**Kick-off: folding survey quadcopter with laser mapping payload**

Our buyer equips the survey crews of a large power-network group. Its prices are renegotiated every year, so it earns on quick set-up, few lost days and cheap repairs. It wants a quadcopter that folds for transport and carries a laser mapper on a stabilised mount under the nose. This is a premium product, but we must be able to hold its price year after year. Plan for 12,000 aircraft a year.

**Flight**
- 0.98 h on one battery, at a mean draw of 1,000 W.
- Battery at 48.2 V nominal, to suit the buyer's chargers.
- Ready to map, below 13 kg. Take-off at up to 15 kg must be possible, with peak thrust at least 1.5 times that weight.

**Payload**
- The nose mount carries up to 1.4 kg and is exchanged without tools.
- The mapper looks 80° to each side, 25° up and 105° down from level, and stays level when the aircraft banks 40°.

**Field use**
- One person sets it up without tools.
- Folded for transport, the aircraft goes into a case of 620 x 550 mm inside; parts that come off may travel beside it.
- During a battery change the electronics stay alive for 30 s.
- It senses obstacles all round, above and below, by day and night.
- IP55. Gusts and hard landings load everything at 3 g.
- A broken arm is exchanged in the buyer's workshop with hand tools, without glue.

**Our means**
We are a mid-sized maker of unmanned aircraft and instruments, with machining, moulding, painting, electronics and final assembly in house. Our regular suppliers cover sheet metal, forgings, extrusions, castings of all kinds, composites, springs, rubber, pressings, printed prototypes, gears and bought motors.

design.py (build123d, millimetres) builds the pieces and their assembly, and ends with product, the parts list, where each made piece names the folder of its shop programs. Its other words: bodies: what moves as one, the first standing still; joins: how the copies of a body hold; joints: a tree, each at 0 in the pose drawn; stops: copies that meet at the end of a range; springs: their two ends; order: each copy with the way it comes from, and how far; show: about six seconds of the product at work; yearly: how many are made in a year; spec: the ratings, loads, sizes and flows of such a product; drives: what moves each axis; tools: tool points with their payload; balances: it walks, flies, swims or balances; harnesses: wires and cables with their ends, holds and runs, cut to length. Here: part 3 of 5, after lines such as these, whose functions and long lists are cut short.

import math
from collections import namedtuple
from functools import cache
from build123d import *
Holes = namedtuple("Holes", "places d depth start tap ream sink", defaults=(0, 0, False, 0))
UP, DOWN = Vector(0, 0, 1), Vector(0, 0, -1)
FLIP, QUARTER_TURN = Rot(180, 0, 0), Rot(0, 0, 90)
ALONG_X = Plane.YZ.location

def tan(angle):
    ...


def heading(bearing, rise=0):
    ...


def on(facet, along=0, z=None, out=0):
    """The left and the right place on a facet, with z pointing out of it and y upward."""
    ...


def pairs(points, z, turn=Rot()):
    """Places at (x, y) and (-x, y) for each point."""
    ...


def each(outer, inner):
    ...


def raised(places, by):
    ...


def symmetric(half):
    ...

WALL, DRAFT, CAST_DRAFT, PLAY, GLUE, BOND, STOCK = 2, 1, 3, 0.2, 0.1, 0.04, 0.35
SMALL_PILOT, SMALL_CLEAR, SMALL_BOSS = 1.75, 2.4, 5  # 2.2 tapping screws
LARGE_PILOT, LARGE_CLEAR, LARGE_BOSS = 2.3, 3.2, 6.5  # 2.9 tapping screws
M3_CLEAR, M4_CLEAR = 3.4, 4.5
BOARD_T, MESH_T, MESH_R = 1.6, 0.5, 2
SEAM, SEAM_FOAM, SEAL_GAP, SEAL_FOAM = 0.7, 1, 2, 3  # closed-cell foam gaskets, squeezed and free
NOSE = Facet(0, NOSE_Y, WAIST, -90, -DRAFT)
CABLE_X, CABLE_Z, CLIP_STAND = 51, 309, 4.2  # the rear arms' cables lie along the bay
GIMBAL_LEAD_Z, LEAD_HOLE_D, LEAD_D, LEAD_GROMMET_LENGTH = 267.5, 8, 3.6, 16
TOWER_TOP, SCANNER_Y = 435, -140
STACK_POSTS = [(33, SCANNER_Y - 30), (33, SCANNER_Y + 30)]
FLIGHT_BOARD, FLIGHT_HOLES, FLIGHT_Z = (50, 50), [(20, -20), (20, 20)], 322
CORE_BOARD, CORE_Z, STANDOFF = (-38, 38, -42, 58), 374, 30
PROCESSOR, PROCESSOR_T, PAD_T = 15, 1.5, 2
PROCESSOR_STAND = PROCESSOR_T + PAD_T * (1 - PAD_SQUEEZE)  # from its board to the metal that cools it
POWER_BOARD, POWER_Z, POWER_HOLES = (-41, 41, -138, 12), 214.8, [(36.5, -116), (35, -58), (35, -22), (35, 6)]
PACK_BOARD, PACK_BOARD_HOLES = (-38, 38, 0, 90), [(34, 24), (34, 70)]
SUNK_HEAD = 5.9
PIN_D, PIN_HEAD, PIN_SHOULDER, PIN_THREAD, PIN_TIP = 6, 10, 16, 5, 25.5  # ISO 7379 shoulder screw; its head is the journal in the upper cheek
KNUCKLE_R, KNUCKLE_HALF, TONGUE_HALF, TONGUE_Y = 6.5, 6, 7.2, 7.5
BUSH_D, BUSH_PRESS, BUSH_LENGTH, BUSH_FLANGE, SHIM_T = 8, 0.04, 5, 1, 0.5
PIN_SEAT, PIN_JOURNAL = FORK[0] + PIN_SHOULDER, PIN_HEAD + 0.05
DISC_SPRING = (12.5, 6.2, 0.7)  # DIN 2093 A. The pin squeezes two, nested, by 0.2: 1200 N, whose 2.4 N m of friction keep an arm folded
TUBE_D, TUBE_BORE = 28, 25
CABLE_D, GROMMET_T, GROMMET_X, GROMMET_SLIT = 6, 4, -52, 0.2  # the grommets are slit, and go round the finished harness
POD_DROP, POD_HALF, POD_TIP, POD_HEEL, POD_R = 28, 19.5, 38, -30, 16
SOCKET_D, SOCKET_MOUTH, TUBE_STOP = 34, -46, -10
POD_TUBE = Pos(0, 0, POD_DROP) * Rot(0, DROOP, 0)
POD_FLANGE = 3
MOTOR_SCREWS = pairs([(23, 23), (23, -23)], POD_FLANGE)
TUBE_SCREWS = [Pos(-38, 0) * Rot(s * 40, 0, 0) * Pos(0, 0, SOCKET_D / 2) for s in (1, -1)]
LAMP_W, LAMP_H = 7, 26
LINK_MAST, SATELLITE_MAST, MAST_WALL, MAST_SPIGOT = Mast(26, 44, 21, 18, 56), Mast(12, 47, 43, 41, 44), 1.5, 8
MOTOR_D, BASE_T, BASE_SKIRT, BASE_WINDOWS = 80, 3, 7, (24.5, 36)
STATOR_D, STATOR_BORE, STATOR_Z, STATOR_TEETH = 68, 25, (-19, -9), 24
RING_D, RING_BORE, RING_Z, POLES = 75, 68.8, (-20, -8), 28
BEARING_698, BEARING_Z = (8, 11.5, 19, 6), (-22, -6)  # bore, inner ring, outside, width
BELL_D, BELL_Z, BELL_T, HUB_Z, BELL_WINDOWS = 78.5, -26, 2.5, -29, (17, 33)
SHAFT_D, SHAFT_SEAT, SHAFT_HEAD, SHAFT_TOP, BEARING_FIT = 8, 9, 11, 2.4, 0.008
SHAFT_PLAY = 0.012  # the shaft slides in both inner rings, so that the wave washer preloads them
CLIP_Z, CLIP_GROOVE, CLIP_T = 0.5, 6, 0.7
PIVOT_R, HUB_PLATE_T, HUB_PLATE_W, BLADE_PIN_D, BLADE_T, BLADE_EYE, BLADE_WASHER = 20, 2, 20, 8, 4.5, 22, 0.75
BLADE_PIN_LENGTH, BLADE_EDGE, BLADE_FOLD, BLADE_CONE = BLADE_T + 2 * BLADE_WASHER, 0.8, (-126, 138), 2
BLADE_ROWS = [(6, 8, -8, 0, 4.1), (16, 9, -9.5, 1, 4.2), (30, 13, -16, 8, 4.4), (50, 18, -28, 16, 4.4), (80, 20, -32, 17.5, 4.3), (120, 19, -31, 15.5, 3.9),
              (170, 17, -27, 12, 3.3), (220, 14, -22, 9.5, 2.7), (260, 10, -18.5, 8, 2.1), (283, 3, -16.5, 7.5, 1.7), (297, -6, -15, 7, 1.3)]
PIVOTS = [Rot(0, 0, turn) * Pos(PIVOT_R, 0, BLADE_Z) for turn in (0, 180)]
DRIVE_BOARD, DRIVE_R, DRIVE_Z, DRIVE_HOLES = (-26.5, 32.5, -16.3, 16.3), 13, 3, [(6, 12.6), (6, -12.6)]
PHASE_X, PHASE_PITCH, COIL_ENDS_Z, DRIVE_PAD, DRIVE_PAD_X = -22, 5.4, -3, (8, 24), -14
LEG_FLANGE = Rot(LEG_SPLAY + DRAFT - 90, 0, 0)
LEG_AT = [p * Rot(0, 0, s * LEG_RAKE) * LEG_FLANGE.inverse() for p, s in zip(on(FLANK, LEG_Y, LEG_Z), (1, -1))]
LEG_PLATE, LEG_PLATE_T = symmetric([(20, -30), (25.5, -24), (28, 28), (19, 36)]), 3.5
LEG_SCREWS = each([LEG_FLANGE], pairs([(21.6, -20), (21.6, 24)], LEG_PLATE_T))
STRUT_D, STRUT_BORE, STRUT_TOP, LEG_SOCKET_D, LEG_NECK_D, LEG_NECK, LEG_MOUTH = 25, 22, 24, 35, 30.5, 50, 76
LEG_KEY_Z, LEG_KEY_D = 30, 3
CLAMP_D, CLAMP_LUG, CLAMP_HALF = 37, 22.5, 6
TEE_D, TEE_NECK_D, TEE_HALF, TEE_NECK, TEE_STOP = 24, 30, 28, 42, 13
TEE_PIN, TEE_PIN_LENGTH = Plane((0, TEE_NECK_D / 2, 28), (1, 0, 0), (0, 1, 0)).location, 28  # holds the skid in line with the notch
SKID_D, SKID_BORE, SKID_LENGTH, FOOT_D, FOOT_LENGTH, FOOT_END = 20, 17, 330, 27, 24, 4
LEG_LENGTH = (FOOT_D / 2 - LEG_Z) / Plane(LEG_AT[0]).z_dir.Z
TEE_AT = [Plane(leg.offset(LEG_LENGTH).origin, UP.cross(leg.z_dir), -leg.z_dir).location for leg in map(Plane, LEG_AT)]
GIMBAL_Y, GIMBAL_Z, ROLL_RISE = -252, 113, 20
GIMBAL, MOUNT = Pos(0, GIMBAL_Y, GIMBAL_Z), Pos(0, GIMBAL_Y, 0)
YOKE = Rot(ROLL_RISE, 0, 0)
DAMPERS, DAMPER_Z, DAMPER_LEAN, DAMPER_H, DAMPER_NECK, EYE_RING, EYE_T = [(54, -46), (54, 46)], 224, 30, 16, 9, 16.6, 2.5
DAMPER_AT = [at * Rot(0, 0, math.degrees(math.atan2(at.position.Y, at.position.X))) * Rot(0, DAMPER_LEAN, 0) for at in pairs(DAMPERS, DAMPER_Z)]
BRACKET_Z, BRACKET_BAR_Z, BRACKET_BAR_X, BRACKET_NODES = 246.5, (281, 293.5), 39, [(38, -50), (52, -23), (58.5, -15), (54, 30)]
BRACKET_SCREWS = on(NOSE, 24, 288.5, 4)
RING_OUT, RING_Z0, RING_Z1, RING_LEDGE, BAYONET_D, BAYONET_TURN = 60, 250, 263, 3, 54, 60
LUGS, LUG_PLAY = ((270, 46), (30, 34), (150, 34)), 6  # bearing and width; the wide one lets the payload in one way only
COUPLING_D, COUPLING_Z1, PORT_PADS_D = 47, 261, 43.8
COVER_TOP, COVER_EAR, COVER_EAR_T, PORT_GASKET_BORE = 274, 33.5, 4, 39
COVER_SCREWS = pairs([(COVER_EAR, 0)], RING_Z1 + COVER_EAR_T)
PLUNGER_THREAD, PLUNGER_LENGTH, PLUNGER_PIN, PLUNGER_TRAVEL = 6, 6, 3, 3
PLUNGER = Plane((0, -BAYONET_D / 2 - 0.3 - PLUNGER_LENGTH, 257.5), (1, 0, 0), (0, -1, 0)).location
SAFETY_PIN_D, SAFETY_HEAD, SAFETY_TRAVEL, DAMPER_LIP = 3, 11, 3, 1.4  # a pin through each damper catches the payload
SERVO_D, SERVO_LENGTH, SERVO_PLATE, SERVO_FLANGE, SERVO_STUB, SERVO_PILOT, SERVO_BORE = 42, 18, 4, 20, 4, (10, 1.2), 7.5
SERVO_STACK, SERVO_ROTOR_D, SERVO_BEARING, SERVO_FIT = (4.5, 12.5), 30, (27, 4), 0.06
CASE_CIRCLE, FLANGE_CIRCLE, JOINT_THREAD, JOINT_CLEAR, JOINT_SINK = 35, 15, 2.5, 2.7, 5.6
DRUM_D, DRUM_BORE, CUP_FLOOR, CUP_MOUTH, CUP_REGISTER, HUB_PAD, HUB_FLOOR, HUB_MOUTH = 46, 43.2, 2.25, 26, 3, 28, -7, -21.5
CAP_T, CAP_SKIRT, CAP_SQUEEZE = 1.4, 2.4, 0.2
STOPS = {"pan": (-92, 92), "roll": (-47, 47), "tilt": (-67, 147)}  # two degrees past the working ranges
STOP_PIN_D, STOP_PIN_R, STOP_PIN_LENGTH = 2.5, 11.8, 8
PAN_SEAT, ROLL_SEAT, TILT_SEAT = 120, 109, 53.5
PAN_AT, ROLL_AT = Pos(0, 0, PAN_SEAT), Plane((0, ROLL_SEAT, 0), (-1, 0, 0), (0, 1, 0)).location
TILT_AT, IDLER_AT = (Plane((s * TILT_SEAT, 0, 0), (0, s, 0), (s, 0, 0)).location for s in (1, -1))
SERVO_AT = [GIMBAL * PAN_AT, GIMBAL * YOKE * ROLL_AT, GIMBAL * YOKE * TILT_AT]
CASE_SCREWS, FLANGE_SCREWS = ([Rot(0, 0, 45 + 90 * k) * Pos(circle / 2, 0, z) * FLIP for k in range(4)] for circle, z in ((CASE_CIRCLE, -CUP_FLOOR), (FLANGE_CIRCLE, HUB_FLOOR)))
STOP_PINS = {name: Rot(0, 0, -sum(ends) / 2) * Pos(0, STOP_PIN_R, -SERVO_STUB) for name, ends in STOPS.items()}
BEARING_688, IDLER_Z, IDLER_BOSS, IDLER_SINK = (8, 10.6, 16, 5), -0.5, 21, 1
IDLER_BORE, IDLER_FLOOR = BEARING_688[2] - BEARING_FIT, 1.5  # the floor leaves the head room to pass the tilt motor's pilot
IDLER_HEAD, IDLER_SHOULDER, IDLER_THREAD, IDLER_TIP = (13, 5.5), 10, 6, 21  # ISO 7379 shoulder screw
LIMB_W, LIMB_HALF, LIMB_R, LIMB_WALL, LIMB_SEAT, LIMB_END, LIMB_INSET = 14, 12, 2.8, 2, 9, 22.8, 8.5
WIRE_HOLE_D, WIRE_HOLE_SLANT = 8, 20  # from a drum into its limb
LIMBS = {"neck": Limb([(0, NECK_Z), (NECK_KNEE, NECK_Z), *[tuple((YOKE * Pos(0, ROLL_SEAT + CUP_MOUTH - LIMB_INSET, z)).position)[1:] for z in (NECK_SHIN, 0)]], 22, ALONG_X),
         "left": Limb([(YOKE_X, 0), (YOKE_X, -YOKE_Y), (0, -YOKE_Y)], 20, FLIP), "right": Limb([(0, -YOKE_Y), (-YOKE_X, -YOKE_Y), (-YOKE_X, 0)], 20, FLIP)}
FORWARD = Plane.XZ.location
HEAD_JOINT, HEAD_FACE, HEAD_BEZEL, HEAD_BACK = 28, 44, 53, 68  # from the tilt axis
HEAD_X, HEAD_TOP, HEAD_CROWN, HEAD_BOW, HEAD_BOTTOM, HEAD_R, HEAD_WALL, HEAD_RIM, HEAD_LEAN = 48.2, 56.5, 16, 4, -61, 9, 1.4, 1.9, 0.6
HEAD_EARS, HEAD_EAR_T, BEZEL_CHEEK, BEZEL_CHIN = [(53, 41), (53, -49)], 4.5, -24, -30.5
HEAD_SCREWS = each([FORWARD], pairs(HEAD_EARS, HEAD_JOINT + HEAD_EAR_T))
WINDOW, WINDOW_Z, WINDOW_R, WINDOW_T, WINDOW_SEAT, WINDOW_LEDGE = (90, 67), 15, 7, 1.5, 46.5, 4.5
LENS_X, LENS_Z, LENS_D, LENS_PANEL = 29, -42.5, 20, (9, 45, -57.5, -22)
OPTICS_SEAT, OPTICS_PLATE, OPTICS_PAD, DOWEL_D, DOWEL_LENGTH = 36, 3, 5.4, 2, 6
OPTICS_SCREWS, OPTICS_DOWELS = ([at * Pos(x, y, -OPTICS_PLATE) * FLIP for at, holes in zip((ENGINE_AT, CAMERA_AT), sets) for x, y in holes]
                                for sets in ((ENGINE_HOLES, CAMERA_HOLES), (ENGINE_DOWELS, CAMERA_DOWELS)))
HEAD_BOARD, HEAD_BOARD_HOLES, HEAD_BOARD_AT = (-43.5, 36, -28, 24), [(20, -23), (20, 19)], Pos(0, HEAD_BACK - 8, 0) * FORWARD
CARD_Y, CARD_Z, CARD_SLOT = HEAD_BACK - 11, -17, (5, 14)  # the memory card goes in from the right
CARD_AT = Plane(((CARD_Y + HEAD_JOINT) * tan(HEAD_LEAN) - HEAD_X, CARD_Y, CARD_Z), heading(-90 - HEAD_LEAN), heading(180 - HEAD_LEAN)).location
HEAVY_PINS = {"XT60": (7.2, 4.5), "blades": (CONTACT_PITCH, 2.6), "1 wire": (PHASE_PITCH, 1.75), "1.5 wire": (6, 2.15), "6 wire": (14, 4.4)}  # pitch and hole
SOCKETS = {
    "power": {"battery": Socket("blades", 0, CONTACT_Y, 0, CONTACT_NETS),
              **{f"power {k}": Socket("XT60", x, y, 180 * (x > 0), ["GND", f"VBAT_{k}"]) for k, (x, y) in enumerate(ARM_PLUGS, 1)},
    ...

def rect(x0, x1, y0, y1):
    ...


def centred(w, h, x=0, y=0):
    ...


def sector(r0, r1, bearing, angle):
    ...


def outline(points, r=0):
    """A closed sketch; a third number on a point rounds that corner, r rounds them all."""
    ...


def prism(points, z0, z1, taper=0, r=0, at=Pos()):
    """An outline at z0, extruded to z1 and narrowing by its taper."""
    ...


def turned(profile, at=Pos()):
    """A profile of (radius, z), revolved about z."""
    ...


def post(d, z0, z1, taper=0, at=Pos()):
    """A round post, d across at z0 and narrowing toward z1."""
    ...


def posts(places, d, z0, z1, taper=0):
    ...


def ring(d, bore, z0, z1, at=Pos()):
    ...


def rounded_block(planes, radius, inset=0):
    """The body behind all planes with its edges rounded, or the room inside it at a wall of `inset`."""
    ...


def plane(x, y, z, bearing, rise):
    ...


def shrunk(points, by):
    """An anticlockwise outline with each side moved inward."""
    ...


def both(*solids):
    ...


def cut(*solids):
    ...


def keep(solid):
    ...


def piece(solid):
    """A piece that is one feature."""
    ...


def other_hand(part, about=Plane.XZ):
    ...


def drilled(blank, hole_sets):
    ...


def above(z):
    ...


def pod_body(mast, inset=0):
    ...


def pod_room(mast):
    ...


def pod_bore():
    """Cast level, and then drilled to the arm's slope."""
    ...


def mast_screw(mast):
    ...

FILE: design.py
def pod_holes(mast):
    socket = Holes([POD_TUBE * Pos(SOCKET_MOUTH, 0) * ALONG_X * FLIP], TUBE_D, TUBE_STOP - SOCKET_MOUTH)
    return [socket, Holes(MOTOR_SCREWS, M3_CLEAR, 4), Holes(each([POD_TUBE], TUBE_SCREWS), 2.5, 6, tap=5), Holes([mast_screw(mast)], 2, 4.5, MAST_WALL, 3.6)]


LAMP_AT = Pos(POD_TIP, 0, 0) * Rot(0, -1.5, 0)


def lamp_notch():
    return prism(centred(8, LAMP_W + 1.2, POD_TIP - 1), -1, LAMP_H, DRAFT)


def pod_casting(mast):
    with BuildPart() as pod:
        add(pod_body(mast))
        add(post(mast.d - 2 * (MAST_WALL + PLAY), mast.z - 0.5, mast.z + MAST_SPIGOT, 1.6, Pos(mast.x, 0)))
        add(post(SOCKET_D - 0.2, SOCKET_MOUTH, TUBE_STOP, -0.7, POD_TUBE * ALONG_X))
        add(prism(symmetric([(14, -21), (20, -27.5), (27.5, -27.5), (27.5, 27.5), (20, 27.5), (14, 21)]), 0, POD_FLANGE, CAST_DRAFT, 4))
        cut(pod_room(mast), pod_bore())
        cut(lamp_notch(), post(6, mast.z + MAST_SPIGOT + 1, mast.z, CAST_DRAFT, Pos(mast.x, 0)))
    return pod.part


def make_pod(mast):
    return drilled(pod_casting(mast), pod_holes(mast))


def make_lamp_lens():
    """Slides up into the pod's notch; the motor base closes it in."""
    with BuildPart() as lens:
        add(prism(centred(LAMP_W + 4, LAMP_H + 1, 0, LAMP_H / 2 + 0.7), 0, 2.2, 15, 3.5, ALONG_X))
        add(prism(symmetric([(LAMP_W / 2 + 0.5, 0.1), (LAMP_W / 2 + 0.05, LAMP_H - 0.1)]), 0, -WALL, DRAFT, at=ALONG_X))
    return lens.part


def radome_room(mast):
    r, top = mast.d / 2 - MAST_WALL, mast.z + mast.height - MAST_WALL
    return turned([(0, mast.z), (r, mast.z), (mast.top_d / 2 - MAST_WALL, top, 1.5), (0, top)], Pos(mast.x, 0))


def radome_holes(mast):
    return [Holes([mast_screw(mast)], 2.2, 2.5)]


def radome_moulding(mast):
    with BuildPart() as radome:
        add(turned([(0, mast.z), (mast.d / 2, mast.z), (mast.top_d / 2, mast.z + mast.height, 3), (0, mast.z + mast.height)], Pos(mast.x, 0)))
        cut(radome_room(mast))
    return radome.part


def make_radome(mast):
    return drilled(radome_moulding(mast), radome_holes(mast))


# ================================================================ rotors
DRIVE_SCREWS = [Pos(x, y, DRIVE_Z + BOARD_T) for x, y in DRIVE_HOLES]
BASE_HOLES = [Holes(MOTOR_SCREWS, 3, 8.5, POD_FLANGE, 7.5), Holes(DRIVE_SCREWS, 2, 8, BOARD_T, 7)]


def motor_base_body(stock=0):
    """With stock it is the casting, without it the piece as turned."""
    r, seat, bore, (low, high), width = MOTOR_D / 2, (STATOR_BORE - BOND) / 2, (BEARING_698[2] - BEARING_FIT) / 2, BEARING_Z, BEARING_698[3]
    lean = 0.7 * stock
    section = [(bore - stock, 0), (r - 0.3, 0), (r, -BASE_SKIRT), (r - 1.6, -BASE_SKIRT), (r - 2, -BASE_T), (seat + 2.3, -BASE_T), (seat + 2, STATOR_Z[1]),
               (seat + stock + lean, STATOR_Z[1]), (seat + stock, low), (bore - stock, low), (bore - stock - lean, low + width - stock), (bore - 1.4, low + width - stock),
               (bore - 1.8, high + stock), (bore - stock - lean, high + stock)]
    with BuildPart() as base:
        add(turned(section))
        add(posts(MOTOR_SCREWS, 7, -POD_FLANGE - 1, -POD_FLANGE - 6, CAST_DRAFT) + posts(DRIVE_SCREWS, 5.2, -BOARD_T - DRIVE_Z - 1, -BOARD_T, CAST_DRAFT))
        cut(*[prism(sector(*BASE_WINDOWS, side + step, 18), 1, -BASE_T - 0.5, 4, 1.5) for side in (90, 270) for step in (-24, 0, 24)])
        cut(prism(centred(6, 3 * PHASE_PITCH + 1, PHASE_X), 1, -BASE_T - 0.5, 4, 2.5))  # the phase leads come up here
    return base.part


def make_motor_base():
    return drilled(motor_base_body(), BASE_HOLES)


BLADE_SCREWS = [at * Pos(0, 0, -BLADE_PIN_LENGTH / 2 - HUB_PLATE_T) * FLIP for at in PIVOTS]
BELL_HOLES = [Holes(BLADE_SCREWS, 4, 10, BLADE_PIN_LENGTH + 2 * HUB_PLATE_T, 8.5)]


def bell_body(stock=0):
    """With stock it is the casting, without it the piece as turned."""
    r, seat, floor, bore = BELL_D / 2, (RING_D + BOND) / 2, BELL_Z + BELL_T, SHAFT_SEAT / 2 - 2 * stock
    section = [(bore - 0.8 * stock, HUB_Z), (8, HUB_Z), (8.3, BELL_Z), (r - 0.4, BELL_Z, 1.5), (r, RING_Z[1]), (seat - 0.6 * stock, RING_Z[1]), (seat - 1.6 * stock, RING_Z[0]), (seat - 1.2, RING_Z[0]),
               (seat - 1.5, floor), (6.5, floor), (5.6, BEARING_Z[0]), (bore, BEARING_Z[0])]
    with BuildPart() as bell:
        add(turned(section))
        add(posts(pairs([(PIVOT_R, 0)], 0), 10, BELL_Z + 1, HUB_Z, CAST_DRAFT) + posts(pairs([(PIVOT_R, 0)], 0), 8, floor - 1, floor + 1, CAST_DRAFT))
        cut(*[prism(sector(*BELL_WINDOWS, side + step, 34), BELL_Z - 1, floor + 0.5, 4, 2.5) for side in (90, 270) for step in (-46, 0, 46)])
    return bell.part


def make_motor_bell():
    return drilled(bell_body(), BELL_HOLES)


def shaft_profile(stock=0):
    """From the clip's end to the head; the stock is ground off the journal."""
    r, seat, head, shoulder = (SHAFT_D - SHAFT_PLAY) / 2, (SHAFT_SEAT - BOND) / 2, SHAFT_HEAD / 2, BEARING_Z[0] - 0.6
    return [(r - 0.4, SHAFT_TOP), (r + stock, SHAFT_TOP - 0.4 - stock), (r + stock, shoulder), (seat, shoulder - 1), (seat, HUB_Z), (head, HUB_Z), (head, HUB_Z - HUB_PLATE_T)]


def make_motor_shaft():
    with BuildPart() as shaft:
        add(turned([(0, SHAFT_TOP), *shaft_profile(), (0, HUB_Z - HUB_PLATE_T)]))
        cut(ring(SHAFT_D + 1, CLIP_GROOVE, CLIP_Z, CLIP_Z + CLIP_T + 0.05))
    return shaft.part


HUB_PLATE_HOLES = [(0, SHAFT_HEAD + 0.1), (PIVOT_R, 4.2), (-PIVOT_R, 4.2)]


def make_hub_plate():
    with BuildPart() as plate:
        with BuildSketch():
            RectangleRounded(2 * PIVOT_R + HUB_PLATE_W, HUB_PLATE_W, HUB_PLATE_W / 2 - 1)
            for x, d in HUB_PLATE_HOLES:
                with Locations((x, 0)):
                    Circle(d / 2, mode=Mode.SUBTRACT)
        extrude(amount=HUB_PLATE_T)
    return plate.part


def make_blade_pin():
    with BuildPart() as pin:
        add(ring(BLADE_PIN_D - 0.1, 4.2, 0, BLADE_PIN_LENGTH))
        chamfer(pin.edges().filter_by(GeomType.CIRCLE).group_by(Axis.Z)[-1].sort_by(SortBy.RADIUS)[-1], 0.3)
    return pin.part

def blade_plane(row):
    """The plane of a blade section, with its x along the flat underside."""
    x, _, _, twist, thickness = row
    return Plane(ALONG_X * Pos(0, max(0, x - BLADE_ROWS[2][0]) * tan(BLADE_CONE), x) * Rot(0, 0, twist) * Pos(0, -thickness / 2))


@cache
def make_blade():
    with BuildPart() as blade:
        for row in BLADE_ROWS:
            _, lead, trail, _, thickness = row
            crown = [(lead + (trail - lead) * f, BLADE_EDGE + (thickness - BLADE_EDGE) * h) for f, h in ((0, 0), (0.1, 0.62), (0.35, 1), (0.7, 0.64), (1, 0))]
            with BuildSketch(blade_plane(row)):
                with BuildLine():
                    add(Edge.make_spline([Vector(p) for p in crown], parameters=[0, 0.15, 0.4, 0.72, 1]))
                    Polyline(crown[-1], (trail, 0), (lead, 0), crown[0])
                make_face()
        loft()
        add(post(BLADE_EYE, -BLADE_T / 2, BLADE_T / 2, DRAFT))
        cut(post(BLADE_PIN_D + 0.1, BLADE_T, -BLADE_T, 0.5))
    return blade.part


def make_clockwise_blade():
    return other_hand(make_blade())


# ================================================================ legs
STRUT_AT = [at * FLIP * Pos(0, 0, -LEG_LENGTH) for at in TEE_AT]
LEG_KEYS = each(STRUT_AT, [Plane((LEG_SOCKET_D / 2, 0, LEG_KEY_Z), z_dir=(1, 0, 0)).location])


def leg_holes(k):
    """Left and right differ in the cross pin's hole, which lies level: either leg fits either side."""
    return [Holes(LEG_SCREWS, M4_CLEAR, 5), Holes([LEG_AT[k].inverse() * LEG_KEYS[k]], LEG_KEY_D, LEG_SOCKET_D, ream=True),
            Holes([Pos(0, 0, LEG_MOUTH)], STRUT_D, LEG_MOUTH - STRUT_TOP + 2, ream=True, sink=STRUT_D + 2)]


def leg_socket_casting():
    body = [(0, -40), (LEG_SOCKET_D / 2 + 0.3, -40), (LEG_SOCKET_D / 2 - 1, LEG_NECK), (LEG_NECK_D / 2, LEG_NECK), (LEG_NECK_D / 2 - (LEG_MOUTH - LEG_NECK) * tan(DRAFT), LEG_MOUTH), (0, LEG_MOUTH)]
    with BuildPart() as socket:
        add(turned(body) & LEG_FLANGE * above(0))
        add(prism(LEG_PLATE, 0, LEG_PLATE_T, at=LEG_FLANGE))
        cut(post(STRUT_D - 0.8, LEG_MOUTH, STRUT_TOP - 4, DRAFT), leg_socket_room())
        cut(prism(centred(3, 50), LEG_MOUTH + 1, LEG_NECK + 2, 1.5))  # the slits let the neck close on the strut
    return socket.part


def leg_socket_room():
    return turned([(0, -40), (14.6, -40), (13.3, STRUT_TOP - 9), (11, STRUT_TOP - 4), (0, STRUT_TOP - 4)])


def make_leg_socket(k):
    return drilled(leg_socket_casting(), leg_holes(k))


CLAMP_SCREW = Plane((CLAMP_LUG, CLAMP_HALF, (LEG_NECK + LEG_MOUTH) / 2), (1, 0, 0), (0, 1, 0)).location
CLAMP_HOLES = [Holes([CLAMP_SCREW], M4_CLEAR, 5.5), Holes([CLAMP_SCREW], 4, 8, CLAMP_HALF + 1, 7)]


def clamp_room():
    return [post(LEG_NECK_D, LEG_NECK, LEG_MOUTH, DRAFT), prism(rect(5, CLAMP_LUG + 7, -1.5, 1.5), LEG_NECK, LEG_MOUTH, 1.5)]


def clamp_casting():
    with BuildPart() as clamp:
        add(turned([(0, LEG_NECK), (CLAMP_D / 2, LEG_NECK), (CLAMP_D / 2 - 0.5, LEG_MOUTH - 3), (CLAMP_D / 2 - 2, LEG_MOUTH), (0, LEG_MOUTH)]))
        add(prism(rect(10, CLAMP_LUG + 5.5, -CLAMP_HALF - 0.2, CLAMP_HALF + 0.2), LEG_NECK, LEG_MOUTH - 6, DRAFT, 2))
        cut(*clamp_room())
    return clamp.part


def make_leg_clamp():
    return drilled(clamp_casting(), CLAMP_HOLES)


def make_strut():
    half, seat = LEG_KEY_D / 2 + 0.05, LEG_KEY_Z + LEG_KEY_D / 2
    with BuildPart() as strut:
        add(ring(STRUT_D - 0.04, STRUT_BORE, STRUT_TOP, LEG_LENGTH - TEE_STOP))
        chamfer(strut.edges().filter_by(GeomType.CIRCLE).group_by(Axis.Z)[0].sort_by(SortBy.RADIUS)[-1], 0.6)
        cut(prism(symmetric([(half + 4, STRUT_TOP - 1), (half, LEG_KEY_Z - 1), (half, seat, LEG_KEY_D / 2)]), -20, 20, at=ALONG_X))  # the flared notch finds the socket's cross pin
        cut(post(LEG_KEY_D, 0, -TEE_NECK_D, at=Pos(0, 0, LEG_LENGTH) * FLIP * TEE_PIN))
    return strut.part


def tee_bores():
    return [post(SKID_D + 0.04, 0, s * (TEE_HALF + 60), -0.5, ALONG_X) for s in (1, -1)] + [post(STRUT_D, TEE_STOP, TEE_NECK + 60, -0.5)]


TEE_HOLES = [Holes([TEE_PIN], LEG_KEY_D, TEE_NECK_D + 1)]


def tee_moulding():
    r = TEE_D / 2
    with BuildPart() as tee:
        add(turned([(0, -TEE_HALF), (r - 0.2, -TEE_HALF), (r, -16), (r, 16), (r - 0.2, TEE_HALF), (0, TEE_HALF)], ALONG_X))
        add(turned([(0, 0), (r - 0.3, 0), (TEE_NECK_D / 2, TEE_STOP), (TEE_NECK_D / 2 - 0.3, TEE_NECK), (0, TEE_NECK)]))
        cut(*tee_bores(), post(STRUT_BORE - 3, TEE_STOP + 1, 0, DRAFT))
    return tee.part


def make_skid_tee():
    return drilled(tee_moulding(), TEE_HOLES)


def make_skid():
    return piece(ring(SKID_D, SKID_BORE, -SKID_LENGTH / 2, SKID_LENGTH / 2))


def make_skid_foot():
    r, mouth = FOOT_D / 2, FOOT_END - FOOT_LENGTH
    return piece(turned([(0, 0), (SKID_D / 2 - 0.25, 0), (SKID_D / 2 - 0.25, mouth), (r - 1.5, mouth), (r - 1.2, -9), (r, -7), (r, -3.6), (r - 0.6, -3), (r, -2.4), (r, FOOT_END, 2.5), (0, FOOT_END)]))


# ================================================================ gimbal mount
def beam(a, b, w, h):
    """A die-cast bar from a to b, flat below, and drafted and rounded above."""
    a, b = Vector(a), Vector(b)
    level = Vector(b.X - a.X, b.Y - a.Y, 0)
    section = Plane(a, UP.cross(level), level) * outline(symmetric([(w / 2, 0), (w / 2 - h * tan(4), h, 0.3 * w)]))
    with BuildPart() as bar:
        extrude(section, (b - a).length, dir=(b - a).normalized())
    return bar.part


def damper_eye(at):
    """It stands square to a damper, and its rim is drawn upright."""
    return post(EYE_RING, -8, 12, 1.5, Pos(at.position)) & prism(centred(40, 40), 0, EYE_T, at=at)


def damper_lug(at, root):
    """It tapers from an eye up to the bracket's frame."""
    x, y, z = at.position
    reach, r = Vector(root.X - x, root.Y - y), EYE_RING / 2 - 0.5
    with BuildPart() as lug:
        add(prism([(0, -r), (reach.length, -3.8), (reach.length, 3.8), (0, r)], -8, 20, 1.5, at=Plane((x, y, z), reach, UP).location))
        cut(at * above(EYE_T), at * FLIP * above(0) - above(BRACKET_Z))
        add(damper_eye(at))
    return lug.part


BRACKET_HOLES = [Holes(each([MOUNT.inverse()], BRACKET_SCREWS), M3_CLEAR, 5), Holes(raised(DAMPER_AT, DAMPER_H + EYE_T), DAMPER_NECK, EYE_T + 0.5)]


def bracket_casting():
    """Two struts slant forward and down from the nose to an open frame, whose lugs slope down to the dampers; two stays hold its rear ends."""
    (front, node, elbow, rear), (z0, z1) = (Vector(x, y, BRACKET_Z) for x, y in BRACKET_NODES), BRACKET_BAR_Z
    back = on(NOSE, 0, z0)[0].position.Y - GIMBAL_Y
    front_eye, _, rear_eye, _ = raised(DAMPER_AT, DAMPER_H)
    with BuildPart() as side:
        add([beam(node + DOWN * 4.2, (BRACKET_BAR_X - 6.5, back - 2.4, z0 + 0.5), 7.4, 9), beam(rear + DOWN * 9, (BRACKET_BAR_X - 2, back - 2.4, z0 + 0.5), 5, 11)])
        keep(above(BRACKET_Z))
        add([beam(front, node, 6.6, 6), beam(node, elbow, 6, 5.5), beam(elbow, rear, 5.6, 6)])
        add([post(d, 0, h, CAST_DRAFT, Pos(at)) for at, d, h in ((front, 8.4, 7), (node, 9.6, 9.4), (elbow, 7, 6.4), (rear, 9, 6.6))])
        add([damper_lug(front_eye, (front + node) / 2), damper_lug(rear_eye, rear)])
    with BuildPart() as bracket:
        add(prism(rect(-BRACKET_BAR_X, BRACKET_BAR_X, back - 4.26, back), z0, z1, DRAFT, 1))
        fillet(bracket.edges().group_by(Axis.Z)[-1], 0.7)
        add([*both(side.part), beam(front, (-front.X, front.Y, front.Z), 6.6, 5.5)])
    return bracket.part


def make_gimbal_bracket():
    return drilled(bracket_casting(), BRACKET_HOLES)


FLOAT_HOLES = [Holes(COVER_SCREWS, 2.5, 7, COVER_EAR_T, 5.5), Holes([PLUNGER], PLUNGER_THREAD, 10.5, tap=9), Holes(DAMPER_AT, DAMPER_NECK, EYE_T + 0.5)]


def float_casting():
    r = RING_OUT / 2
    with BuildPart() as plate:
        add(post(RING_OUT, RING_Z0, RING_Z1, 1.5))
        for eye in raised(DAMPER_AT, -EYE_T):
            way, foot = Vector(eye.position.X, eye.position.Y).normalized(), (eye * Pos(-7.2, 0, -0.4)).position
            add([beam(way * (r - 2) + UP * RING_Z0, foot, 7, 6), damper_eye(eye)])
        add([prism(centred(2 * COVER_EAR + 7, 6.5), RING_Z0, RING_Z1, 1.5, 3), prism(rect(-6, 6, PLUNGER.position.Y - 0.08, 0), RING_Z0, RING_Z1, 1.5, 1)])
        cut(post(BAYONET_D - 0.3, RING_Z0 + RING_LEDGE, RING_Z1, -2), post(COUPLING_D + 0.4, RING_Z0, RING_Z1, -CAST_DRAFT))
        for bearing, width in LUGS:  # gaps in the ledge let the payload's lugs through
            cut(prism(sector(15, 35, bearing + BAYONET_TURN, width + LUG_PLAY), RING_Z0, RING_Z1, -DRAFT) & post(BAYONET_D + 0.4, RING_Z0, RING_Z1, -DRAFT))
        for bearing, width in LUGS[1:]:  # the narrow lugs turn up to these stops
            add(prism(sector(COUPLING_D / 2 + 0.4, r - 1.5, bearing - width / 2 - 4.5, 8), RING_Z0 + 1, RING_Z1 - 2, CAST_DRAFT))
    return plate.part


def make_floating_plate():
    return drilled(float_casting(), FLOAT_HOLES)


def port_cover_room():
    r = RING_OUT / 2 - 0.4 - WALL
    return turned([(0, RING_Z1), (r, RING_Z1), (r - 1, COVER_TOP - WALL, 2), (0, COVER_TOP - WALL)]) + prism(rect(-4, 4, 20, 35), RING_Z1, GIMBAL_LEAD_Z + 3, 3)


def make_port_cover():
    r = RING_OUT / 2 - 0.4
    skin = [(0, RING_Z1), (r, RING_Z1), (r - 1.2, COVER_TOP, 4), (0, COVER_TOP)]
    with BuildPart() as cover:
        add(turned(skin))
        add(prism(centred(2 * COVER_EAR + 6.4, 6.4), RING_Z1, RING_Z1 + COVER_EAR_T, DRAFT, 3))
        cut(port_cover_room(), *posts(COVER_SCREWS, 2.8, 1, -COVER_EAR_T - 1))
        add([prism(rect(16, r - 1.4, -0.8, 0.8), COVER_TOP - 1.5, COUPLING_Z1 + SEAL_GAP + WALL, DRAFT, at=Rot(0, 0, 60 * k)) & turned(skin) for k in range(6)])  # ribs back the contact plate
    return cover.part


def cup_room(stock=0, mouth=CUP_MOUTH):
    """The inside of a motor's cup; its floor and the register that centres the motor are milled."""
    seat, wall, hole = (SERVO_D + SERVO_FIT) / 2 - stock, DRUM_BORE / 2, SERVO_FLANGE / 2 + 0.4
    return turned([(0, -3.5), (hole, -3.5), (hole + 0.1, STOCK), *([] if stock else [(hole + 0.1, 0)]), (seat, stock), (seat + stock / 7, CUP_REGISTER),
                   (wall - (mouth - CUP_REGISTER) * tan(0.6), CUP_REGISTER), (wall, mouth), (0, mouth)])


def stop_slot(joint):
    """What the stop pin sweeps in a cup's floor."""
    angle, reach = (STOPS[joint][1] - STOPS[joint][0]) / 2, STOP_PIN_R + STOP_PIN_D / 2 + 0.4
    root = heading(-angle) * (STOP_PIN_D / 2)
    ends = [root + heading(90 - angle) * r for r in (4, 2 * reach)]
    fan = symmetric([tuple(p)[:2] for p in (*ends, heading(90 - angle / 3) * 2 * reach)])
    return prism(fan, -3, 1) & post(2 * reach, -3, 1, -DRAFT)


def cup_holes(at):
    return Holes(each([at], CASE_SCREWS), JOINT_CLEAR, CUP_FLOOR + 0.5, sink=JOINT_SINK)


COUPLING_AT = MOUNT.inverse() * SERVO_AT[0]
COUPLING_HOLES = [Holes([PLUNGER], PLUNGER_PIN + 0.1, 3.2, PLUNGER_LENGTH + 0.3), cup_holes(COUPLING_AT)]


def coupling_rooms(stock=0):
    rebate = post(PORT_PADS_D + GLUE, COUPLING_Z1 - BOARD_T, COUPLING_Z1, -DRAFT)
    return [COUPLING_AT * cup_room(stock, COUPLING_Z1 - COUPLING_AT.position.Z), COUPLING_AT * stop_slot("pan"), rebate]


def coupling_body(stock=0):
    """The pan motor's cup, with the three lugs of the 54 mm bayonet."""
    lugs, r, floor = RING_Z0 + RING_LEDGE, BAYONET_D / 2, COUPLING_AT.position.Z - CUP_FLOOR
    with BuildPart() as coupling:
        for (bearing, width), nose in zip(LUGS, (3.3, 1, 1)):
            leading = Rot(0, 0, bearing - width / 2)
            add(prism(sector(15, 35, bearing, width), COUPLING_Z1, lugs, 2) & post(BAYONET_D, COUPLING_Z1, lugs, 2))
            cut(prism([(-1, lugs - 1), (6, lugs - 1), (6, lugs), (-1, lugs + 1.6)], 10, 30, at=leading * ALONG_X))  # a ramp draws the cup against its gasket
            cut(prism([(r - nose - 0.4, -1), (r + 2, -1), (r + 0.2, 2.6 * nose)], COUPLING_Z1, lugs - 1, -2, at=leading))  # the nose lifts the sprung pin
        add(post(COUPLING_D, COUPLING_Z1, floor, DRAFT))
        cut(*coupling_rooms(stock))
    return coupling.part


def make_payload_coupling():
    return drilled(coupling_body(), COUPLING_HOLES)


def make_port_gasket():
    """Firm sponge: it seals the contacts, and presses the lugs onto their ledge with 50 N."""
    return piece(ring(COUPLING_D, PORT_GASKET_BORE, 0, SEAL_FOAM))


# ================================================================ gimbal
def cup(floor=CUP_FLOOR):
    r = DRUM_D / 2
    return turned([(0, -floor - r * tan(2.6)), (r, -floor, 1.5), (r, CUP_MOUTH), (0, CUP_MOUTH)])


def hub(stock=0):
    """A link's hub; the pad that lies on the motor's flange is milled."""
    r, pad, face = DRUM_D / 2, HUB_PAD / 2, -SERVO_STUB
    return turned([(0, face + 2.5 * stock), (pad, face + 0.8 * stock), (pad, face - 0.45), (r, face - 0.85, 1), (r, HUB_MOUTH), (0, HUB_MOUTH)])


def hub_room():
    r, hole = DRUM_BORE / 2, SERVO_PILOT[0] / 2 - 0.5
    return turned([(0, HUB_MOUTH), (r, HUB_MOUTH), (r - (HUB_FLOOR - HUB_MOUTH) * tan(DRAFT), HUB_FLOOR, 0.6), (hole, HUB_FLOOR), (hole - 0.2, -3), (0, -3)])


def pan_hub_room(cast=False):
    """Its slide draws square to the roll axis and leaves a slanting pocket, which is milled round."""
    if not cast:
        return post(DRUM_BORE, HUB_MOUTH, HUB_FLOOR)
    r, shift = DRUM_BORE / 2 - STOCK, (HUB_FLOOR - HUB_MOUTH) * tan(ROLL_RISE) / 2
    with BuildPart() as pocket:
        for y, z, radius in ((0, HUB_MOUTH, r), (-shift, HUB_FLOOR - STOCK, r - shift - 0.3)):
            with BuildSketch(Plane((0, y, z), (0, 1, 0), UP)):
                Circle(radius)
        loft()
    return pocket.part


def wire_holes(*drums):
    """Each is drilled in through the mouth of a drum, at its limb's bearing."""
    places = []
    for at, mouth, bearing in drums:
        side = math.copysign(1, mouth)
        wall = heading(bearing) * (DRUM_BORE / 2) + UP * (mouth - side * (LIMB_INSET - 0.9))
        places.append(at * Plane(wall, z_dir=heading(bearing + 180, side * WIRE_HOLE_SLANT)).location)
    return Holes(places, WIRE_HOLE_D, 6.5, -2.5)


def hub_holes(at, joint):
    """The reamed bore for the flange's pilot, the four screws and the stop pin."""
    depth = 0.5 - SERVO_STUB - HUB_FLOOR
    return [Holes([at], SERVO_PILOT[0], depth + 1, SERVO_STUB, ream=True), Holes([at * STOP_PINS[joint]], STOP_PIN_D, depth),
            Holes(each(each([at], FLANGE_SCREWS), [FLIP]), JOINT_CLEAR, depth, SERVO_STUB + HUB_FLOOR)]


def idler_room(stock=0):
    """The right drum holds the tilt axis's second bearing in a milled seat."""
    r, seat, boss, top = DRUM_BORE / 2, IDLER_BORE / 2 - stock, IDLER_BOSS / 2, IDLER_Z + BEARING_688[3]
    return turned([(0, -3.5), (6.5, -3.5), (6.6, IDLER_Z + stock), (seat - stock / 4, IDLER_Z + stock), (seat, top), (boss - 0.2, top), (boss, 0, 0.6),
                   (r - CUP_MOUTH * tan(0.6), 0, 0.6), (r, CUP_MOUTH), (0, CUP_MOUTH)])


def limb_path(name, short=0):
    first, *bends, last = (Vector(p) for p in LIMBS[name].points)
    with BuildLine() as path:
        FilletPolyline(first + (bends[0] - first).normalized() * short, *bends, last + (bends[-1] - last).normalized() * short, radius=LIMBS[name].bend)
    return path.wire()


def along_limb(name, half, short=0):
    """Half a section, mirrored and swept along a limb."""
    path = limb_path(name, short)
    with BuildPart() as bar:
        sweep(Plane(path @ 0, UP.cross(path % 0), path % 0) * outline(symmetric(half)), path)
    return LIMBS[name].at * bar.part


def limb_bar(name):
    w, edge = LIMB_W / 2, LIMB_W / 2 - LIMB_HALF * tan(1.5)
    return along_limb(name, [(edge, -LIMB_HALF, LIMB_R), (w, 0), (edge, LIMB_HALF, LIMB_R)], 10)


def limb_screws(name):
    """Two screws hold a cover; they stand by the channel's inner wall, and the wires pass along the outer one."""
    path = limb_path(name, LIMB_END)
    return [LIMBS[name].at * Pos(path @ t + (path % t).cross(UP) * 3.2 + UP * (LIMB_SEAT + 1.2)) for t in (0.16, 0.84)]


def limb_room(name):
    """The channel for the wires, and the seat of its cover."""
    w, floor = LIMB_W / 2 - LIMB_WALL, LIMB_WALL - LIMB_HALF
    half = [(w + 0.2 - (LIMB_SEAT - floor) * tan(1.3), floor, 1), (w + 0.2, LIMB_SEAT), (LIMB_W / 2, LIMB_SEAT), (LIMB_W / 2 + 0.3, LIMB_HALF + 2)]
    path = limb_path(name)
    ends = [prism(centred(2 * LIMB_END - 0.3, 2 * LIMB_W), LIMB_HALF + 3, -LIMB_HALF, -1.5, at=LIMBS[name].at * Plane(path @ t, path % t, UP).location) for t in (0, 1)]
    return along_limb(name, half, LIMB_END - 1) - ends - posts(limb_screws(name), SMALL_BOSS, -1.2, -2 * LIMB_HALF, -DRAFT)


def limb_holes(*names):
    return Holes([at for name in names for at in limb_screws(name)], 2, 5.8, 1.2, 4.6)


def make_limb_cover(name):
    edge = LIMB_W / 2 - LIMB_HALF * tan(1.5)
    with BuildPart() as cover:
        add(along_limb(name, [(LIMB_W / 2 - LIMB_SEAT * tan(1.5), LIMB_SEAT), (edge, LIMB_HALF, LIMB_R)], LIMB_END + PLAY))
        cut(*posts(limb_screws(name), 4.2, 0, 3, -DRAFT), *posts(limb_screws(name), SMALL_CLEAR, 1, -2))
    return cover.part


def make_drum_cap():
    r, skirt = DRUM_D / 2, DRUM_BORE / 2 + CAP_SQUEEZE
    return piece(turned([(0, CAP_T), (r - 0.1, CAP_T, 1.2), (r, 0), (skirt, 0), (skirt - 0.05, 0.6 - CAP_SKIRT), (skirt - 0.5, -CAP_SKIRT), (skirt - 1.4, -CAP_SKIRT), (skirt - 1.5, 0), (0, 0)]))


def link(bodies, rooms):
    with BuildPart() as casting:
        add(bodies)
        for room in rooms:
            cut(room)
    return casting.part


def pan_arm_body(stock=0):
    """One casting from the pan motor's flange to the roll motor's cup."""
    roll = YOKE * ROLL_AT
    return link([PAN_AT * hub(stock), roll * cup(), limb_bar("neck")], [PAN_AT * pan_hub_room(stock > 0), roll * cup_room(stock), roll * stop_slot("roll"), limb_room("neck")])


def pan_arm_holes():
    return [*hub_holes(PAN_AT, "pan"), cup_holes(YOKE * ROLL_AT), limb_holes("neck"), wire_holes((PAN_AT, HUB_MOUTH, 90), (YOKE * ROLL_AT, CUP_MOUTH, 90))]


def make_pan_arm():
    return drilled(pan_arm_body(), pan_arm_holes())


def yoke_body(stock=0):
    """One casting from the roll motor's flange to the tilt motor's cup on the left and the idler's on the right."""
    return link([ROLL_AT * QUARTER_TURN * hub(stock), TILT_AT * QUARTER_TURN * cup(), IDLER_AT * QUARTER_TURN * cup(IDLER_FLOOR), limb_bar("left"), limb_bar("right")],
                [ROLL_AT * QUARTER_TURN * hub_room(), TILT_AT * QUARTER_TURN * cup_room(stock), TILT_AT * stop_slot("tilt"), IDLER_AT * QUARTER_TURN * idler_room(stock), limb_room("left"), limb_room("right")])


def yoke_holes():
    return [*hub_holes(ROLL_AT, "roll"), cup_holes(TILT_AT), limb_holes("left", "right"), wire_holes((ROLL_AT, HUB_MOUTH, 180), (TILT_AT, CUP_MOUTH, 0))]


def make_yoke():
    return drilled(yoke_body(), yoke_holes())


def head_outline(inset=0, bezel=False):
    """Seen from the front, at the joint: the top is bowed, and so is the bezel's lower lip."""
    x, top, r = HEAD_X + HEAD_RIM - inset, HEAD_TOP + HEAD_RIM - inset, HEAD_R + HEAD_RIM - inset
    foot = [(HEAD_CROWN, BEZEL_CHIN, 90), (x, BEZEL_CHEEK, r)] if bezel else [(x, HEAD_BOTTOM - HEAD_RIM + inset, r)]
    return symmetric([*foot, (x, top - (x - HEAD_CROWN) * tan(HEAD_BOW), r), (HEAD_CROWN, top, 120)])


def head_ears(length):
    return [prism(centred(10, 6.6, x - math.copysign(1.7, x), z), HEAD_JOINT, HEAD_JOINT + length, 2, 3, FORWARD) for x, z in symmetric(HEAD_EARS)]


def head_face(inset=0):
    with BuildPart() as face:
        add(prism(head_outline(inset), HEAD_JOINT, HEAD_FACE - inset, 2, at=FORWARD))
        chamfer(face.edges().group_by(Axis.Y)[0], 3.5 - 0.6 * inset)
    return face.part


def head_front_rooms():
    """Behind the face, behind the window's ledge, and in the bezel's lip."""
    sill = WINDOW_Z - WINDOW[1] / 2 - 2.8
    lip = symmetric([(14, BEZEL_CHIN + 2, 20), (26, BEZEL_CHIN + 4.2, 1.5), (26, sill, 1.5)])
    return [head_face(HEAD_WALL), prism(centred(WINDOW[0] + 4.2, WINDOW[1] + 7, 0, WINDOW_Z), HEAD_FACE - 6, WINDOW_SEAT - HEAD_WALL, 2, WINDOW_R + 2, FORWARD),
            prism(lip, HEAD_FACE - 3, HEAD_BEZEL - HEAD_WALL, CAST_DRAFT, at=FORWARD)]


def optics_pads():
    """Bounds of the pad round each screw of the laser engine and the camera, and round the dowel beside it."""
    pads = []
    for screw in OPTICS_SCREWS:
        near = [at.position for at in (screw, *OPTICS_DOWELS) if (at.position - screw.position).length < 2 * OPTICS_PAD]
        xs, zs, r = [p.X for p in near], [p.Z for p in near], OPTICS_PAD / 2
        pads.append((min(xs) - r, max(xs) + r, min(zs) - r, max(zs) + r))
    return pads


HEAD_FRONT_HOLES = [Holes(HEAD_SCREWS, JOINT_CLEAR, HEAD_EAR_T + 0.5), Holes(OPTICS_SCREWS, JOINT_THREAD, 6.5, OPTICS_PLATE, 5.7),
                    Holes(OPTICS_DOWELS, DOWEL_D, 4.5, OPTICS_PLATE, ream=True)]


def head_front_body(stock=0):
    lens, pane = FORWARD * Pos(LENS_X, LENS_Z, HEAD_FACE), centred(*WINDOW, 0, WINDOW_Z)
    with BuildPart() as bezel:
        add(prism(head_outline(1.2, bezel=True), HEAD_FACE - 5, HEAD_BEZEL, 1.5, at=FORWARD))
        fillet(bezel.edges().group_by(Axis.Y)[0], 1.2)
    with BuildPart() as front:
        add([head_face(), bezel.part, *head_ears(HEAD_EAR_T)])
        add([prism(rect(*LENS_PANEL), HEAD_FACE - 0.2, HEAD_FACE + 1.5, 25, 5, FORWARD), post(LENS_D + 5.6, 0, 4.5, 10, lens)])
        cut(*head_front_rooms())
        for x0, x1, z0, z1 in optics_pads():
            add(prism(rect(x0, x1, z0, z1), OPTICS_SEAT - stock, HEAD_FACE + 1.2, -2, 2, FORWARD))
            if z0 > LENS_PANEL[3]:  # a web ties each of the engine's pads to the wall
                add(prism(rect((x0 + x1) / 2, math.copysign(HEAD_X + 0.1, x0), z0 - 1, z1 + 1), OPTICS_SEAT + 1, HEAD_FACE + 1.5, -DRAFT, at=FORWARD))
        cut(prism(shrunk(pane, -0.3), WINDOW_SEAT, HEAD_BEZEL + 1, -12, WINDOW_R + 0.3, FORWARD))
        cut(prism(shrunk(pane, WINDOW_LEDGE), WINDOW_SEAT + 1, HEAD_FACE, CAST_DRAFT, WINDOW_R - 3, FORWARD), post(LENS_D + 0.8, 5, -2, 2, lens))
    return front.part


def make_payload_front():
    return drilled(head_front_body(), HEAD_FRONT_HOLES)


@cache
def head_cup(inset=0):
    y = -HEAD_JOINT
    faces = [plane(s * HEAD_X, y, 0, 90 - s * (90 - HEAD_LEAN), 0) for s in (1, -1)]
    faces += [Plane((s * HEAD_CROWN, y, HEAD_TOP), z_dir=(s * tan(HEAD_BOW), tan(1.5), 1)) for s in (1, 0, -1)]
    faces += [plane(0, y, HEAD_BOTTOM, 90, HEAD_LEAN - 90), plane(0, y - 20, 0, -90, 0), plane(0, HEAD_BACK, 0, 90, 0), plane(0, HEAD_BACK, 45, 90, 45), plane(0, HEAD_BACK, -51, 90, -45)]
    return rounded_block(faces, HEAD_R, inset) - FORWARD * above(HEAD_JOINT)


HEAD_BOARD_SCREWS = each([HEAD_BOARD_AT], pairs(HEAD_BOARD_HOLES, BOARD_T))
HEAD_REAR_HOLES = [Holes(HEAD_SCREWS, JOINT_THREAD, 7.2, HEAD_EAR_T, 6.3), Holes(HEAD_BOARD_SCREWS, 2, 5.8, BOARD_T, 4.5),
                   *hub_holes(YOKE * TILT_AT, "tilt"), Holes([IDLER_AT], IDLER_THREAD + PLAY, 3, SERVO_STUB + IDLER_SINK)]
TILT_SCREWS = [Pos(-at.position.Y * tan(HEAD_LEAN), 0) * at for at in each([YOKE * TILT_AT], FLANGE_SCREWS)]  # their heads lie on the drafted wall


def card_slot():
    return prism(centred(*CARD_SLOT), 1, -3, CAST_DRAFT, 1.5, CARD_AT)


def head_rear_casting():
    r, pad = HUB_PAD / 2, TILT_SEAT - SERVO_STUB + STOCK
    tongue = [(-HEAD_JOINT, -r - 1), (r, -r + 0.4, r - 0.3), (r, r - 0.4, r - 0.3), (-HEAD_JOINT, r + 1)]
    with BuildPart() as cheek:  # it thickens the wall from the rim to the tilt axis
        add(prism(tongue, HEAD_X - 1, pad + 1, at=ALONG_X))
        split(bisect_by=plane(pad - 0.1, r, 0, HEAD_LEAN, 0), keep=Keep.BOTTOM)
    with BuildPart() as rear:
        add([head_cup(), prism(head_outline(), HEAD_JOINT, HEAD_JOINT - 2.5, CAST_DRAFT, at=FORWARD), *head_ears(-10), *both(cheek.part)])
        cut(head_cup(HEAD_WALL))
        add(posts(HEAD_BOARD_SCREWS, 4.6, -BOARD_T, -9, -CAST_DRAFT))
        add([prism(centred(1.8, 66, 6 * k), 0.5 - HEAD_BACK, -HEAD_BACK - 2.5, 5, at=FORWARD) for k in range(-5, 6)])  # cooling ribs
        add(prism(centred(PROCESSOR + 1, PROCESSOR + 1), -PROCESSOR_STAND, -7, -CAST_DRAFT, 1, HEAD_BOARD_AT))
        cut(card_slot())
    return rear.part


def make_payload_rear():
    """Both cheeks are spot-faced, and the right one is counterbored for the idler's shoulder."""
    milled = [*posts([TILT_AT, IDLER_AT], HUB_PAD + 2, -SERVO_STUB, 0), post(BEARING_688[0], -SERVO_STUB - IDLER_SINK, 0, at=IDLER_AT)]
    return drilled(head_rear_casting() - milled, HEAD_REAR_HOLES)


def make_card_cover():
    with BuildPart() as cover:
        add(prism(shrunk(centred(*CARD_SLOT), -1.5), 0, 1, 10, 2.5))
        add(prism(shrunk(centred(*CARD_SLOT), -0.25), 0, -1.6, CAST_DRAFT, 1.7))
    return cover.part


def make_window():
    return piece(prism(centred(*WINDOW), 0, WINDOW_T, r=WINDOW_R))


# ================================================================ bare boards
def around(size):
    return (-size[0] / 2, size[0] / 2, -size[1] / 2, size[1] / 2)


BOARDS = {"power": (POWER_BOARD, 4, symmetric(POWER_HOLES), LARGE_CLEAR),
          "core": (CORE_BOARD, 5, symmetric([(x, y - SCANNER_Y) for x, y in STACK_POSTS]), 3.2),
          "flight": (around(FLIGHT_BOARD), 3, symmetric(FLIGHT_HOLES), 4),
          "drive": (DRIVE_BOARD, DRIVE_R, DRIVE_HOLES, 2.2),
          "battery": (PACK_BOARD, 3, symmetric(PACK_BOARD_HOLES), SMALL_CLEAR),
          "gimbal": (HEAD_BOARD, 3, symmetric(HEAD_BOARD_HOLES), 2.2)}

def make_board(name):
    bounds, r, holes, d = BOARDS[name]
    with BuildPart() as bare:
        add(prism(rect(*bounds), 0, BOARD_T, r=r))
        with Locations(*holes):
            Hole(d / 2)
        for s in SOCKETS[name].values():
            if s.kind in HEAVY_PINS:
                pitch, hole = HEAVY_PINS[s.kind]
                with Locations(Pos(s.x, s.y) * Rot(0, 0, s.turn)), GridLocations(pitch, 0, len(s.nets), 1):
                    Hole(hole / 2)
    return bare.part


# ================================================================ bought parts
SCREW_HEADS = {"ISO4762": {2: (3.8, 2), 2.5: (4.5, 2.5), 3: (5.5, 3), 4: (7, 4)}, "ISO7380": {2.5: (4.7, 1.4), 3: (5.7, 1.65), 4: (7.6, 2.2)},
               "TAPPING": {2.2: (4.2, 1.8), 2.9: (5.5, 2.4)}}
ROOT_SCREW = (2.9, 8, 5.5)  # ISO 7050: thread, length, head


def hexagon(flats):
    return [tuple(heading(60 * k) * (flats / math.sqrt(3)))[:2] for k in range(6)]


@cache
def make_screw(name):
    standard, size = SCREWS[name].split()
    d, length = (float(v) for v in size.lstrip("M").split("x"))
    if standard == "ISO10642":
        return countersunk_screw(d, length, JOINT_SINK, JOINT_SINK)
    head, height = SCREW_HEADS[standard][d]
    crown = [(head / 2, 0.9 * height), (0.45 * head, height)] if standard == "ISO4762" else [(head / 2, 0.3 * height), (0.42 * head, 0.7 * height), (0.28 * head, height)]
    tip = [(0.1 * d, -length), (d / 2, 0.8 * d - length)] if standard == "TAPPING" else [(0.38 * d, -length), (d / 2, 0.12 * d - length)]
    with BuildPart() as screw:
        add(turned([(0, -length), *tip, (d / 2, 0), (head / 2, 0), *crown, (0, height)]))
        cut(prism(hexagon(0.4 * head), 0.4 * height, height))
    return screw.part


def make_lock_nut(d, flats, height):
    with BuildPart() as nut:
        add([prism(hexagon(flats), 0, 0.64 * height), post(0.94 * flats, 0, height, 3)])
        cut(post(d, -1, height + 1))
    return nut.part


def countersunk_screw(d, length, head, cone):
    rim = [(head / 2, (head - cone) / 2)] * (head < cone)
    with BuildPart() as screw:
        add(turned([(0, -length), (0.35 * d, -length), (d / 2, 0.4 * d - length), (d / 2, (d - cone) / 2), *rim, (head / 2, 0), (0, 0)]))
        cut(prism(hexagon(0.4 * head), -1.2, 0))
    return screw.part


def make_root_screw():
    return countersunk_screw(*ROOT_SCREW, SUNK_HEAD)


def make_hinge_pin():
    with BuildPart() as pin:
        add([post(PIN_HEAD, 0, 4.5), post(PIN_D - 0.03, 0, -PIN_SHOULDER), post(PIN_THREAD, 0, -PIN_TIP)])
        cut(prism(hexagon(3), 2, 5))
    return pin.part


def make_idler_screw():
    with BuildPart() as screw:
        add([post(IDLER_HEAD[0], 0, IDLER_HEAD[1]), post(BEARING_688[0] - 0.02, 0, -IDLER_SHOULDER), post(IDLER_THREAD, 0, -IDLER_TIP)])
        cut(prism(hexagon(4), 2.2, IDLER_HEAD[1]))
    return screw.part


def make_hinge_bush():
    return piece(ring(BUSH_D + BUSH_PRESS, PIN_D + 0.02, -BUSH_LENGTH, 0) + ring(2 * KNUCKLE_R, PIN_D + 0.02, 0, BUSH_FLANGE))


def make_disc_springs():
    d, bore, t = DISC_SPRING
    foot = KNUCKLE_HALF + BUSH_FLANGE
    return piece(turned([(d / 2, foot), (d / 2, foot + 2 * t), (bore / 2, PIN_SEAT), (bore / 2, PIN_SEAT - 2 * t)]))


def make_spring_pin(d, length):
    return piece(ring(d + 0.04, 0.6 * d, -length, 0) - prism(rect(0, d, -0.1, 0.1), -length, 0))


def make_wing_screw():
    with BuildPart() as screw:
        add([post(4, 0, -2 * CLAMP_HALF), post(7.6, 0, 9, 2), prism(symmetric([(3, 4), (11, 9, 2), (9, 15, 2), (2, 9)]), -1.2, 1.2, at=ALONG_X)])
    return screw.part


def make_plunger_body():
    with BuildPart() as body:
        add([post(PLUNGER_THREAD, 0, -PLUNGER_LENGTH), prism(hexagon(8), 0, 2.5)])
        cut(post(PLUNGER_PIN + 0.06, 3, -PLUNGER_LENGTH))
    return body.part


def make_plunger_pin():
    r, tip = PLUNGER_PIN / 2, -PLUNGER_LENGTH - PLUNGER_TRAVEL
    return piece(turned([(0, tip), (r - 0.4, tip), (r, tip + 0.4), (r, 2.5), (2.4, 2.5), (2.4, 4), (3.8, 5.5), (3.8, 7, 0.8), (0, 7)]))


SAFETY_WASHER_Z = DAMPER_H + EYE_T + DAMPER_LIP + SAFETY_TRAVEL


def make_safety_pin():
    """Its shoulder sticks in the damper's lower neck; the shank runs free in the upper one."""
    r, foot, shoulder = SAFETY_PIN_D / 2, -EYE_T - DAMPER_LIP, DAMPER_NECK / 4 + 0.2
    return piece(turned([(0, foot - 1), (SAFETY_HEAD / 2, foot - 0.6), (SAFETY_HEAD / 2, foot), (shoulder, foot), (shoulder, 0), (r, 1),
                         (r, SAFETY_WASHER_Z + 1.5), (r - 0.4, SAFETY_WASHER_Z + 2), (0, SAFETY_WASHER_Z + 2)]))


def make_cable_clip():
    with BuildPart() as clip:
        add([prism(centred(10, 10), 0, -1.2), ring(CABLE_D + 2, CABLE_D, -3, 3, Pos(0, 0, -CLIP_STAND) * ALONG_X)])
        cut(prism(rect(-4, 4, 0, 6), -CLIP_STAND - 1, -CLIP_STAND + 1))
    return clip.part


def make_standoff():
    with BuildPart() as standoff:
        add([prism(hexagon(5.5), 0, STANDOFF), post(3, 0, -6)])
        cut(post(3, STANDOFF - 7, STANDOFF))
    return standoff.part


def raceway(size, play=0):
    r, width = size[1] / 2 + play, size[3]
    return [(r, 0), (r, width / 2 - 1), (r - 0.6, width / 2), (r, width / 2 + 1), (r, width)]


def make_inner_ring(size):
    return piece(turned([(size[0] / 2, 0), *raceway(size), (size[0] / 2, size[3])]))


def make_outer_ring(size):
    return piece(turned([(size[2] / 2, 0), *raceway(size, 0.1), (size[2] / 2, size[3])]))


def make_shaft_clip():
    return piece(ring(12, CLIP_GROOVE, 0, CLIP_T) - prism([(0, 2.6), (7, 3.6), (7, -3.6), (0, -2.6)], -1, 2))


def toothed_stack(d, bore, z, teeth):
    tooth = d * 0.05
    with BuildPart() as stack:
        with BuildSketch(Plane.XY.offset(z[0])):
            Circle(d / 2)
            Circle(d / 2 - 1.2, mode=Mode.SUBTRACT)
            with PolarLocations(d / 2, teeth, 180 / teeth):
                Rectangle(4, 1.6, mode=Mode.SUBTRACT)
            with PolarLocations(d / 4, teeth):
                Rectangle(d / 2 - 1, tooth)
            Circle(0.29 * d)
            Circle(bore / 2, mode=Mode.SUBTRACT)
        extrude(amount=z[1] - z[0])
    return stack.part


def make_stator_stack():
    return toothed_stack(STATOR_D, STATOR_BORE, STATOR_Z, STATOR_TEETH)


def make_windings():
    (z0, z1), r0, r1, tooth = STATOR_Z, 21, 29.5, STATOR_D * 0.05
    coil = prism(rect(r0, r1, -2.6, 2.6), z0 - 2, z1 + 2) - prism(rect(0, 40, -tooth / 2, tooth / 2), z0, z1)
    with BuildPart() as windings:
        add([Rot(0, 0, 360 * k / STATOR_TEETH) * coil for k in range(STATOR_TEETH)])
        add(ring(2 * r0 + 5, 2 * r0 - 1, z1 + 1, z1 + 2.2))
        add([post(2.3, z1 + 2, COIL_ENDS_Z, at=Pos(PHASE_X, k * PHASE_PITCH)) for k in (-1, 0, 1)])  # the three coil ends
    return windings.part


def magnet_ring(d, bore, z, poles):
    with BuildPart() as magnets:
        add(ring(d, bore, *z))
        with PolarLocations(bore / 2, poles):
            Box((d - bore) * 0.55, 1.2, 100, mode=Mode.SUBTRACT)
    return magnets.part


def make_magnet_ring():
    return magnet_ring(RING_D, RING_BORE, RING_Z, POLES)
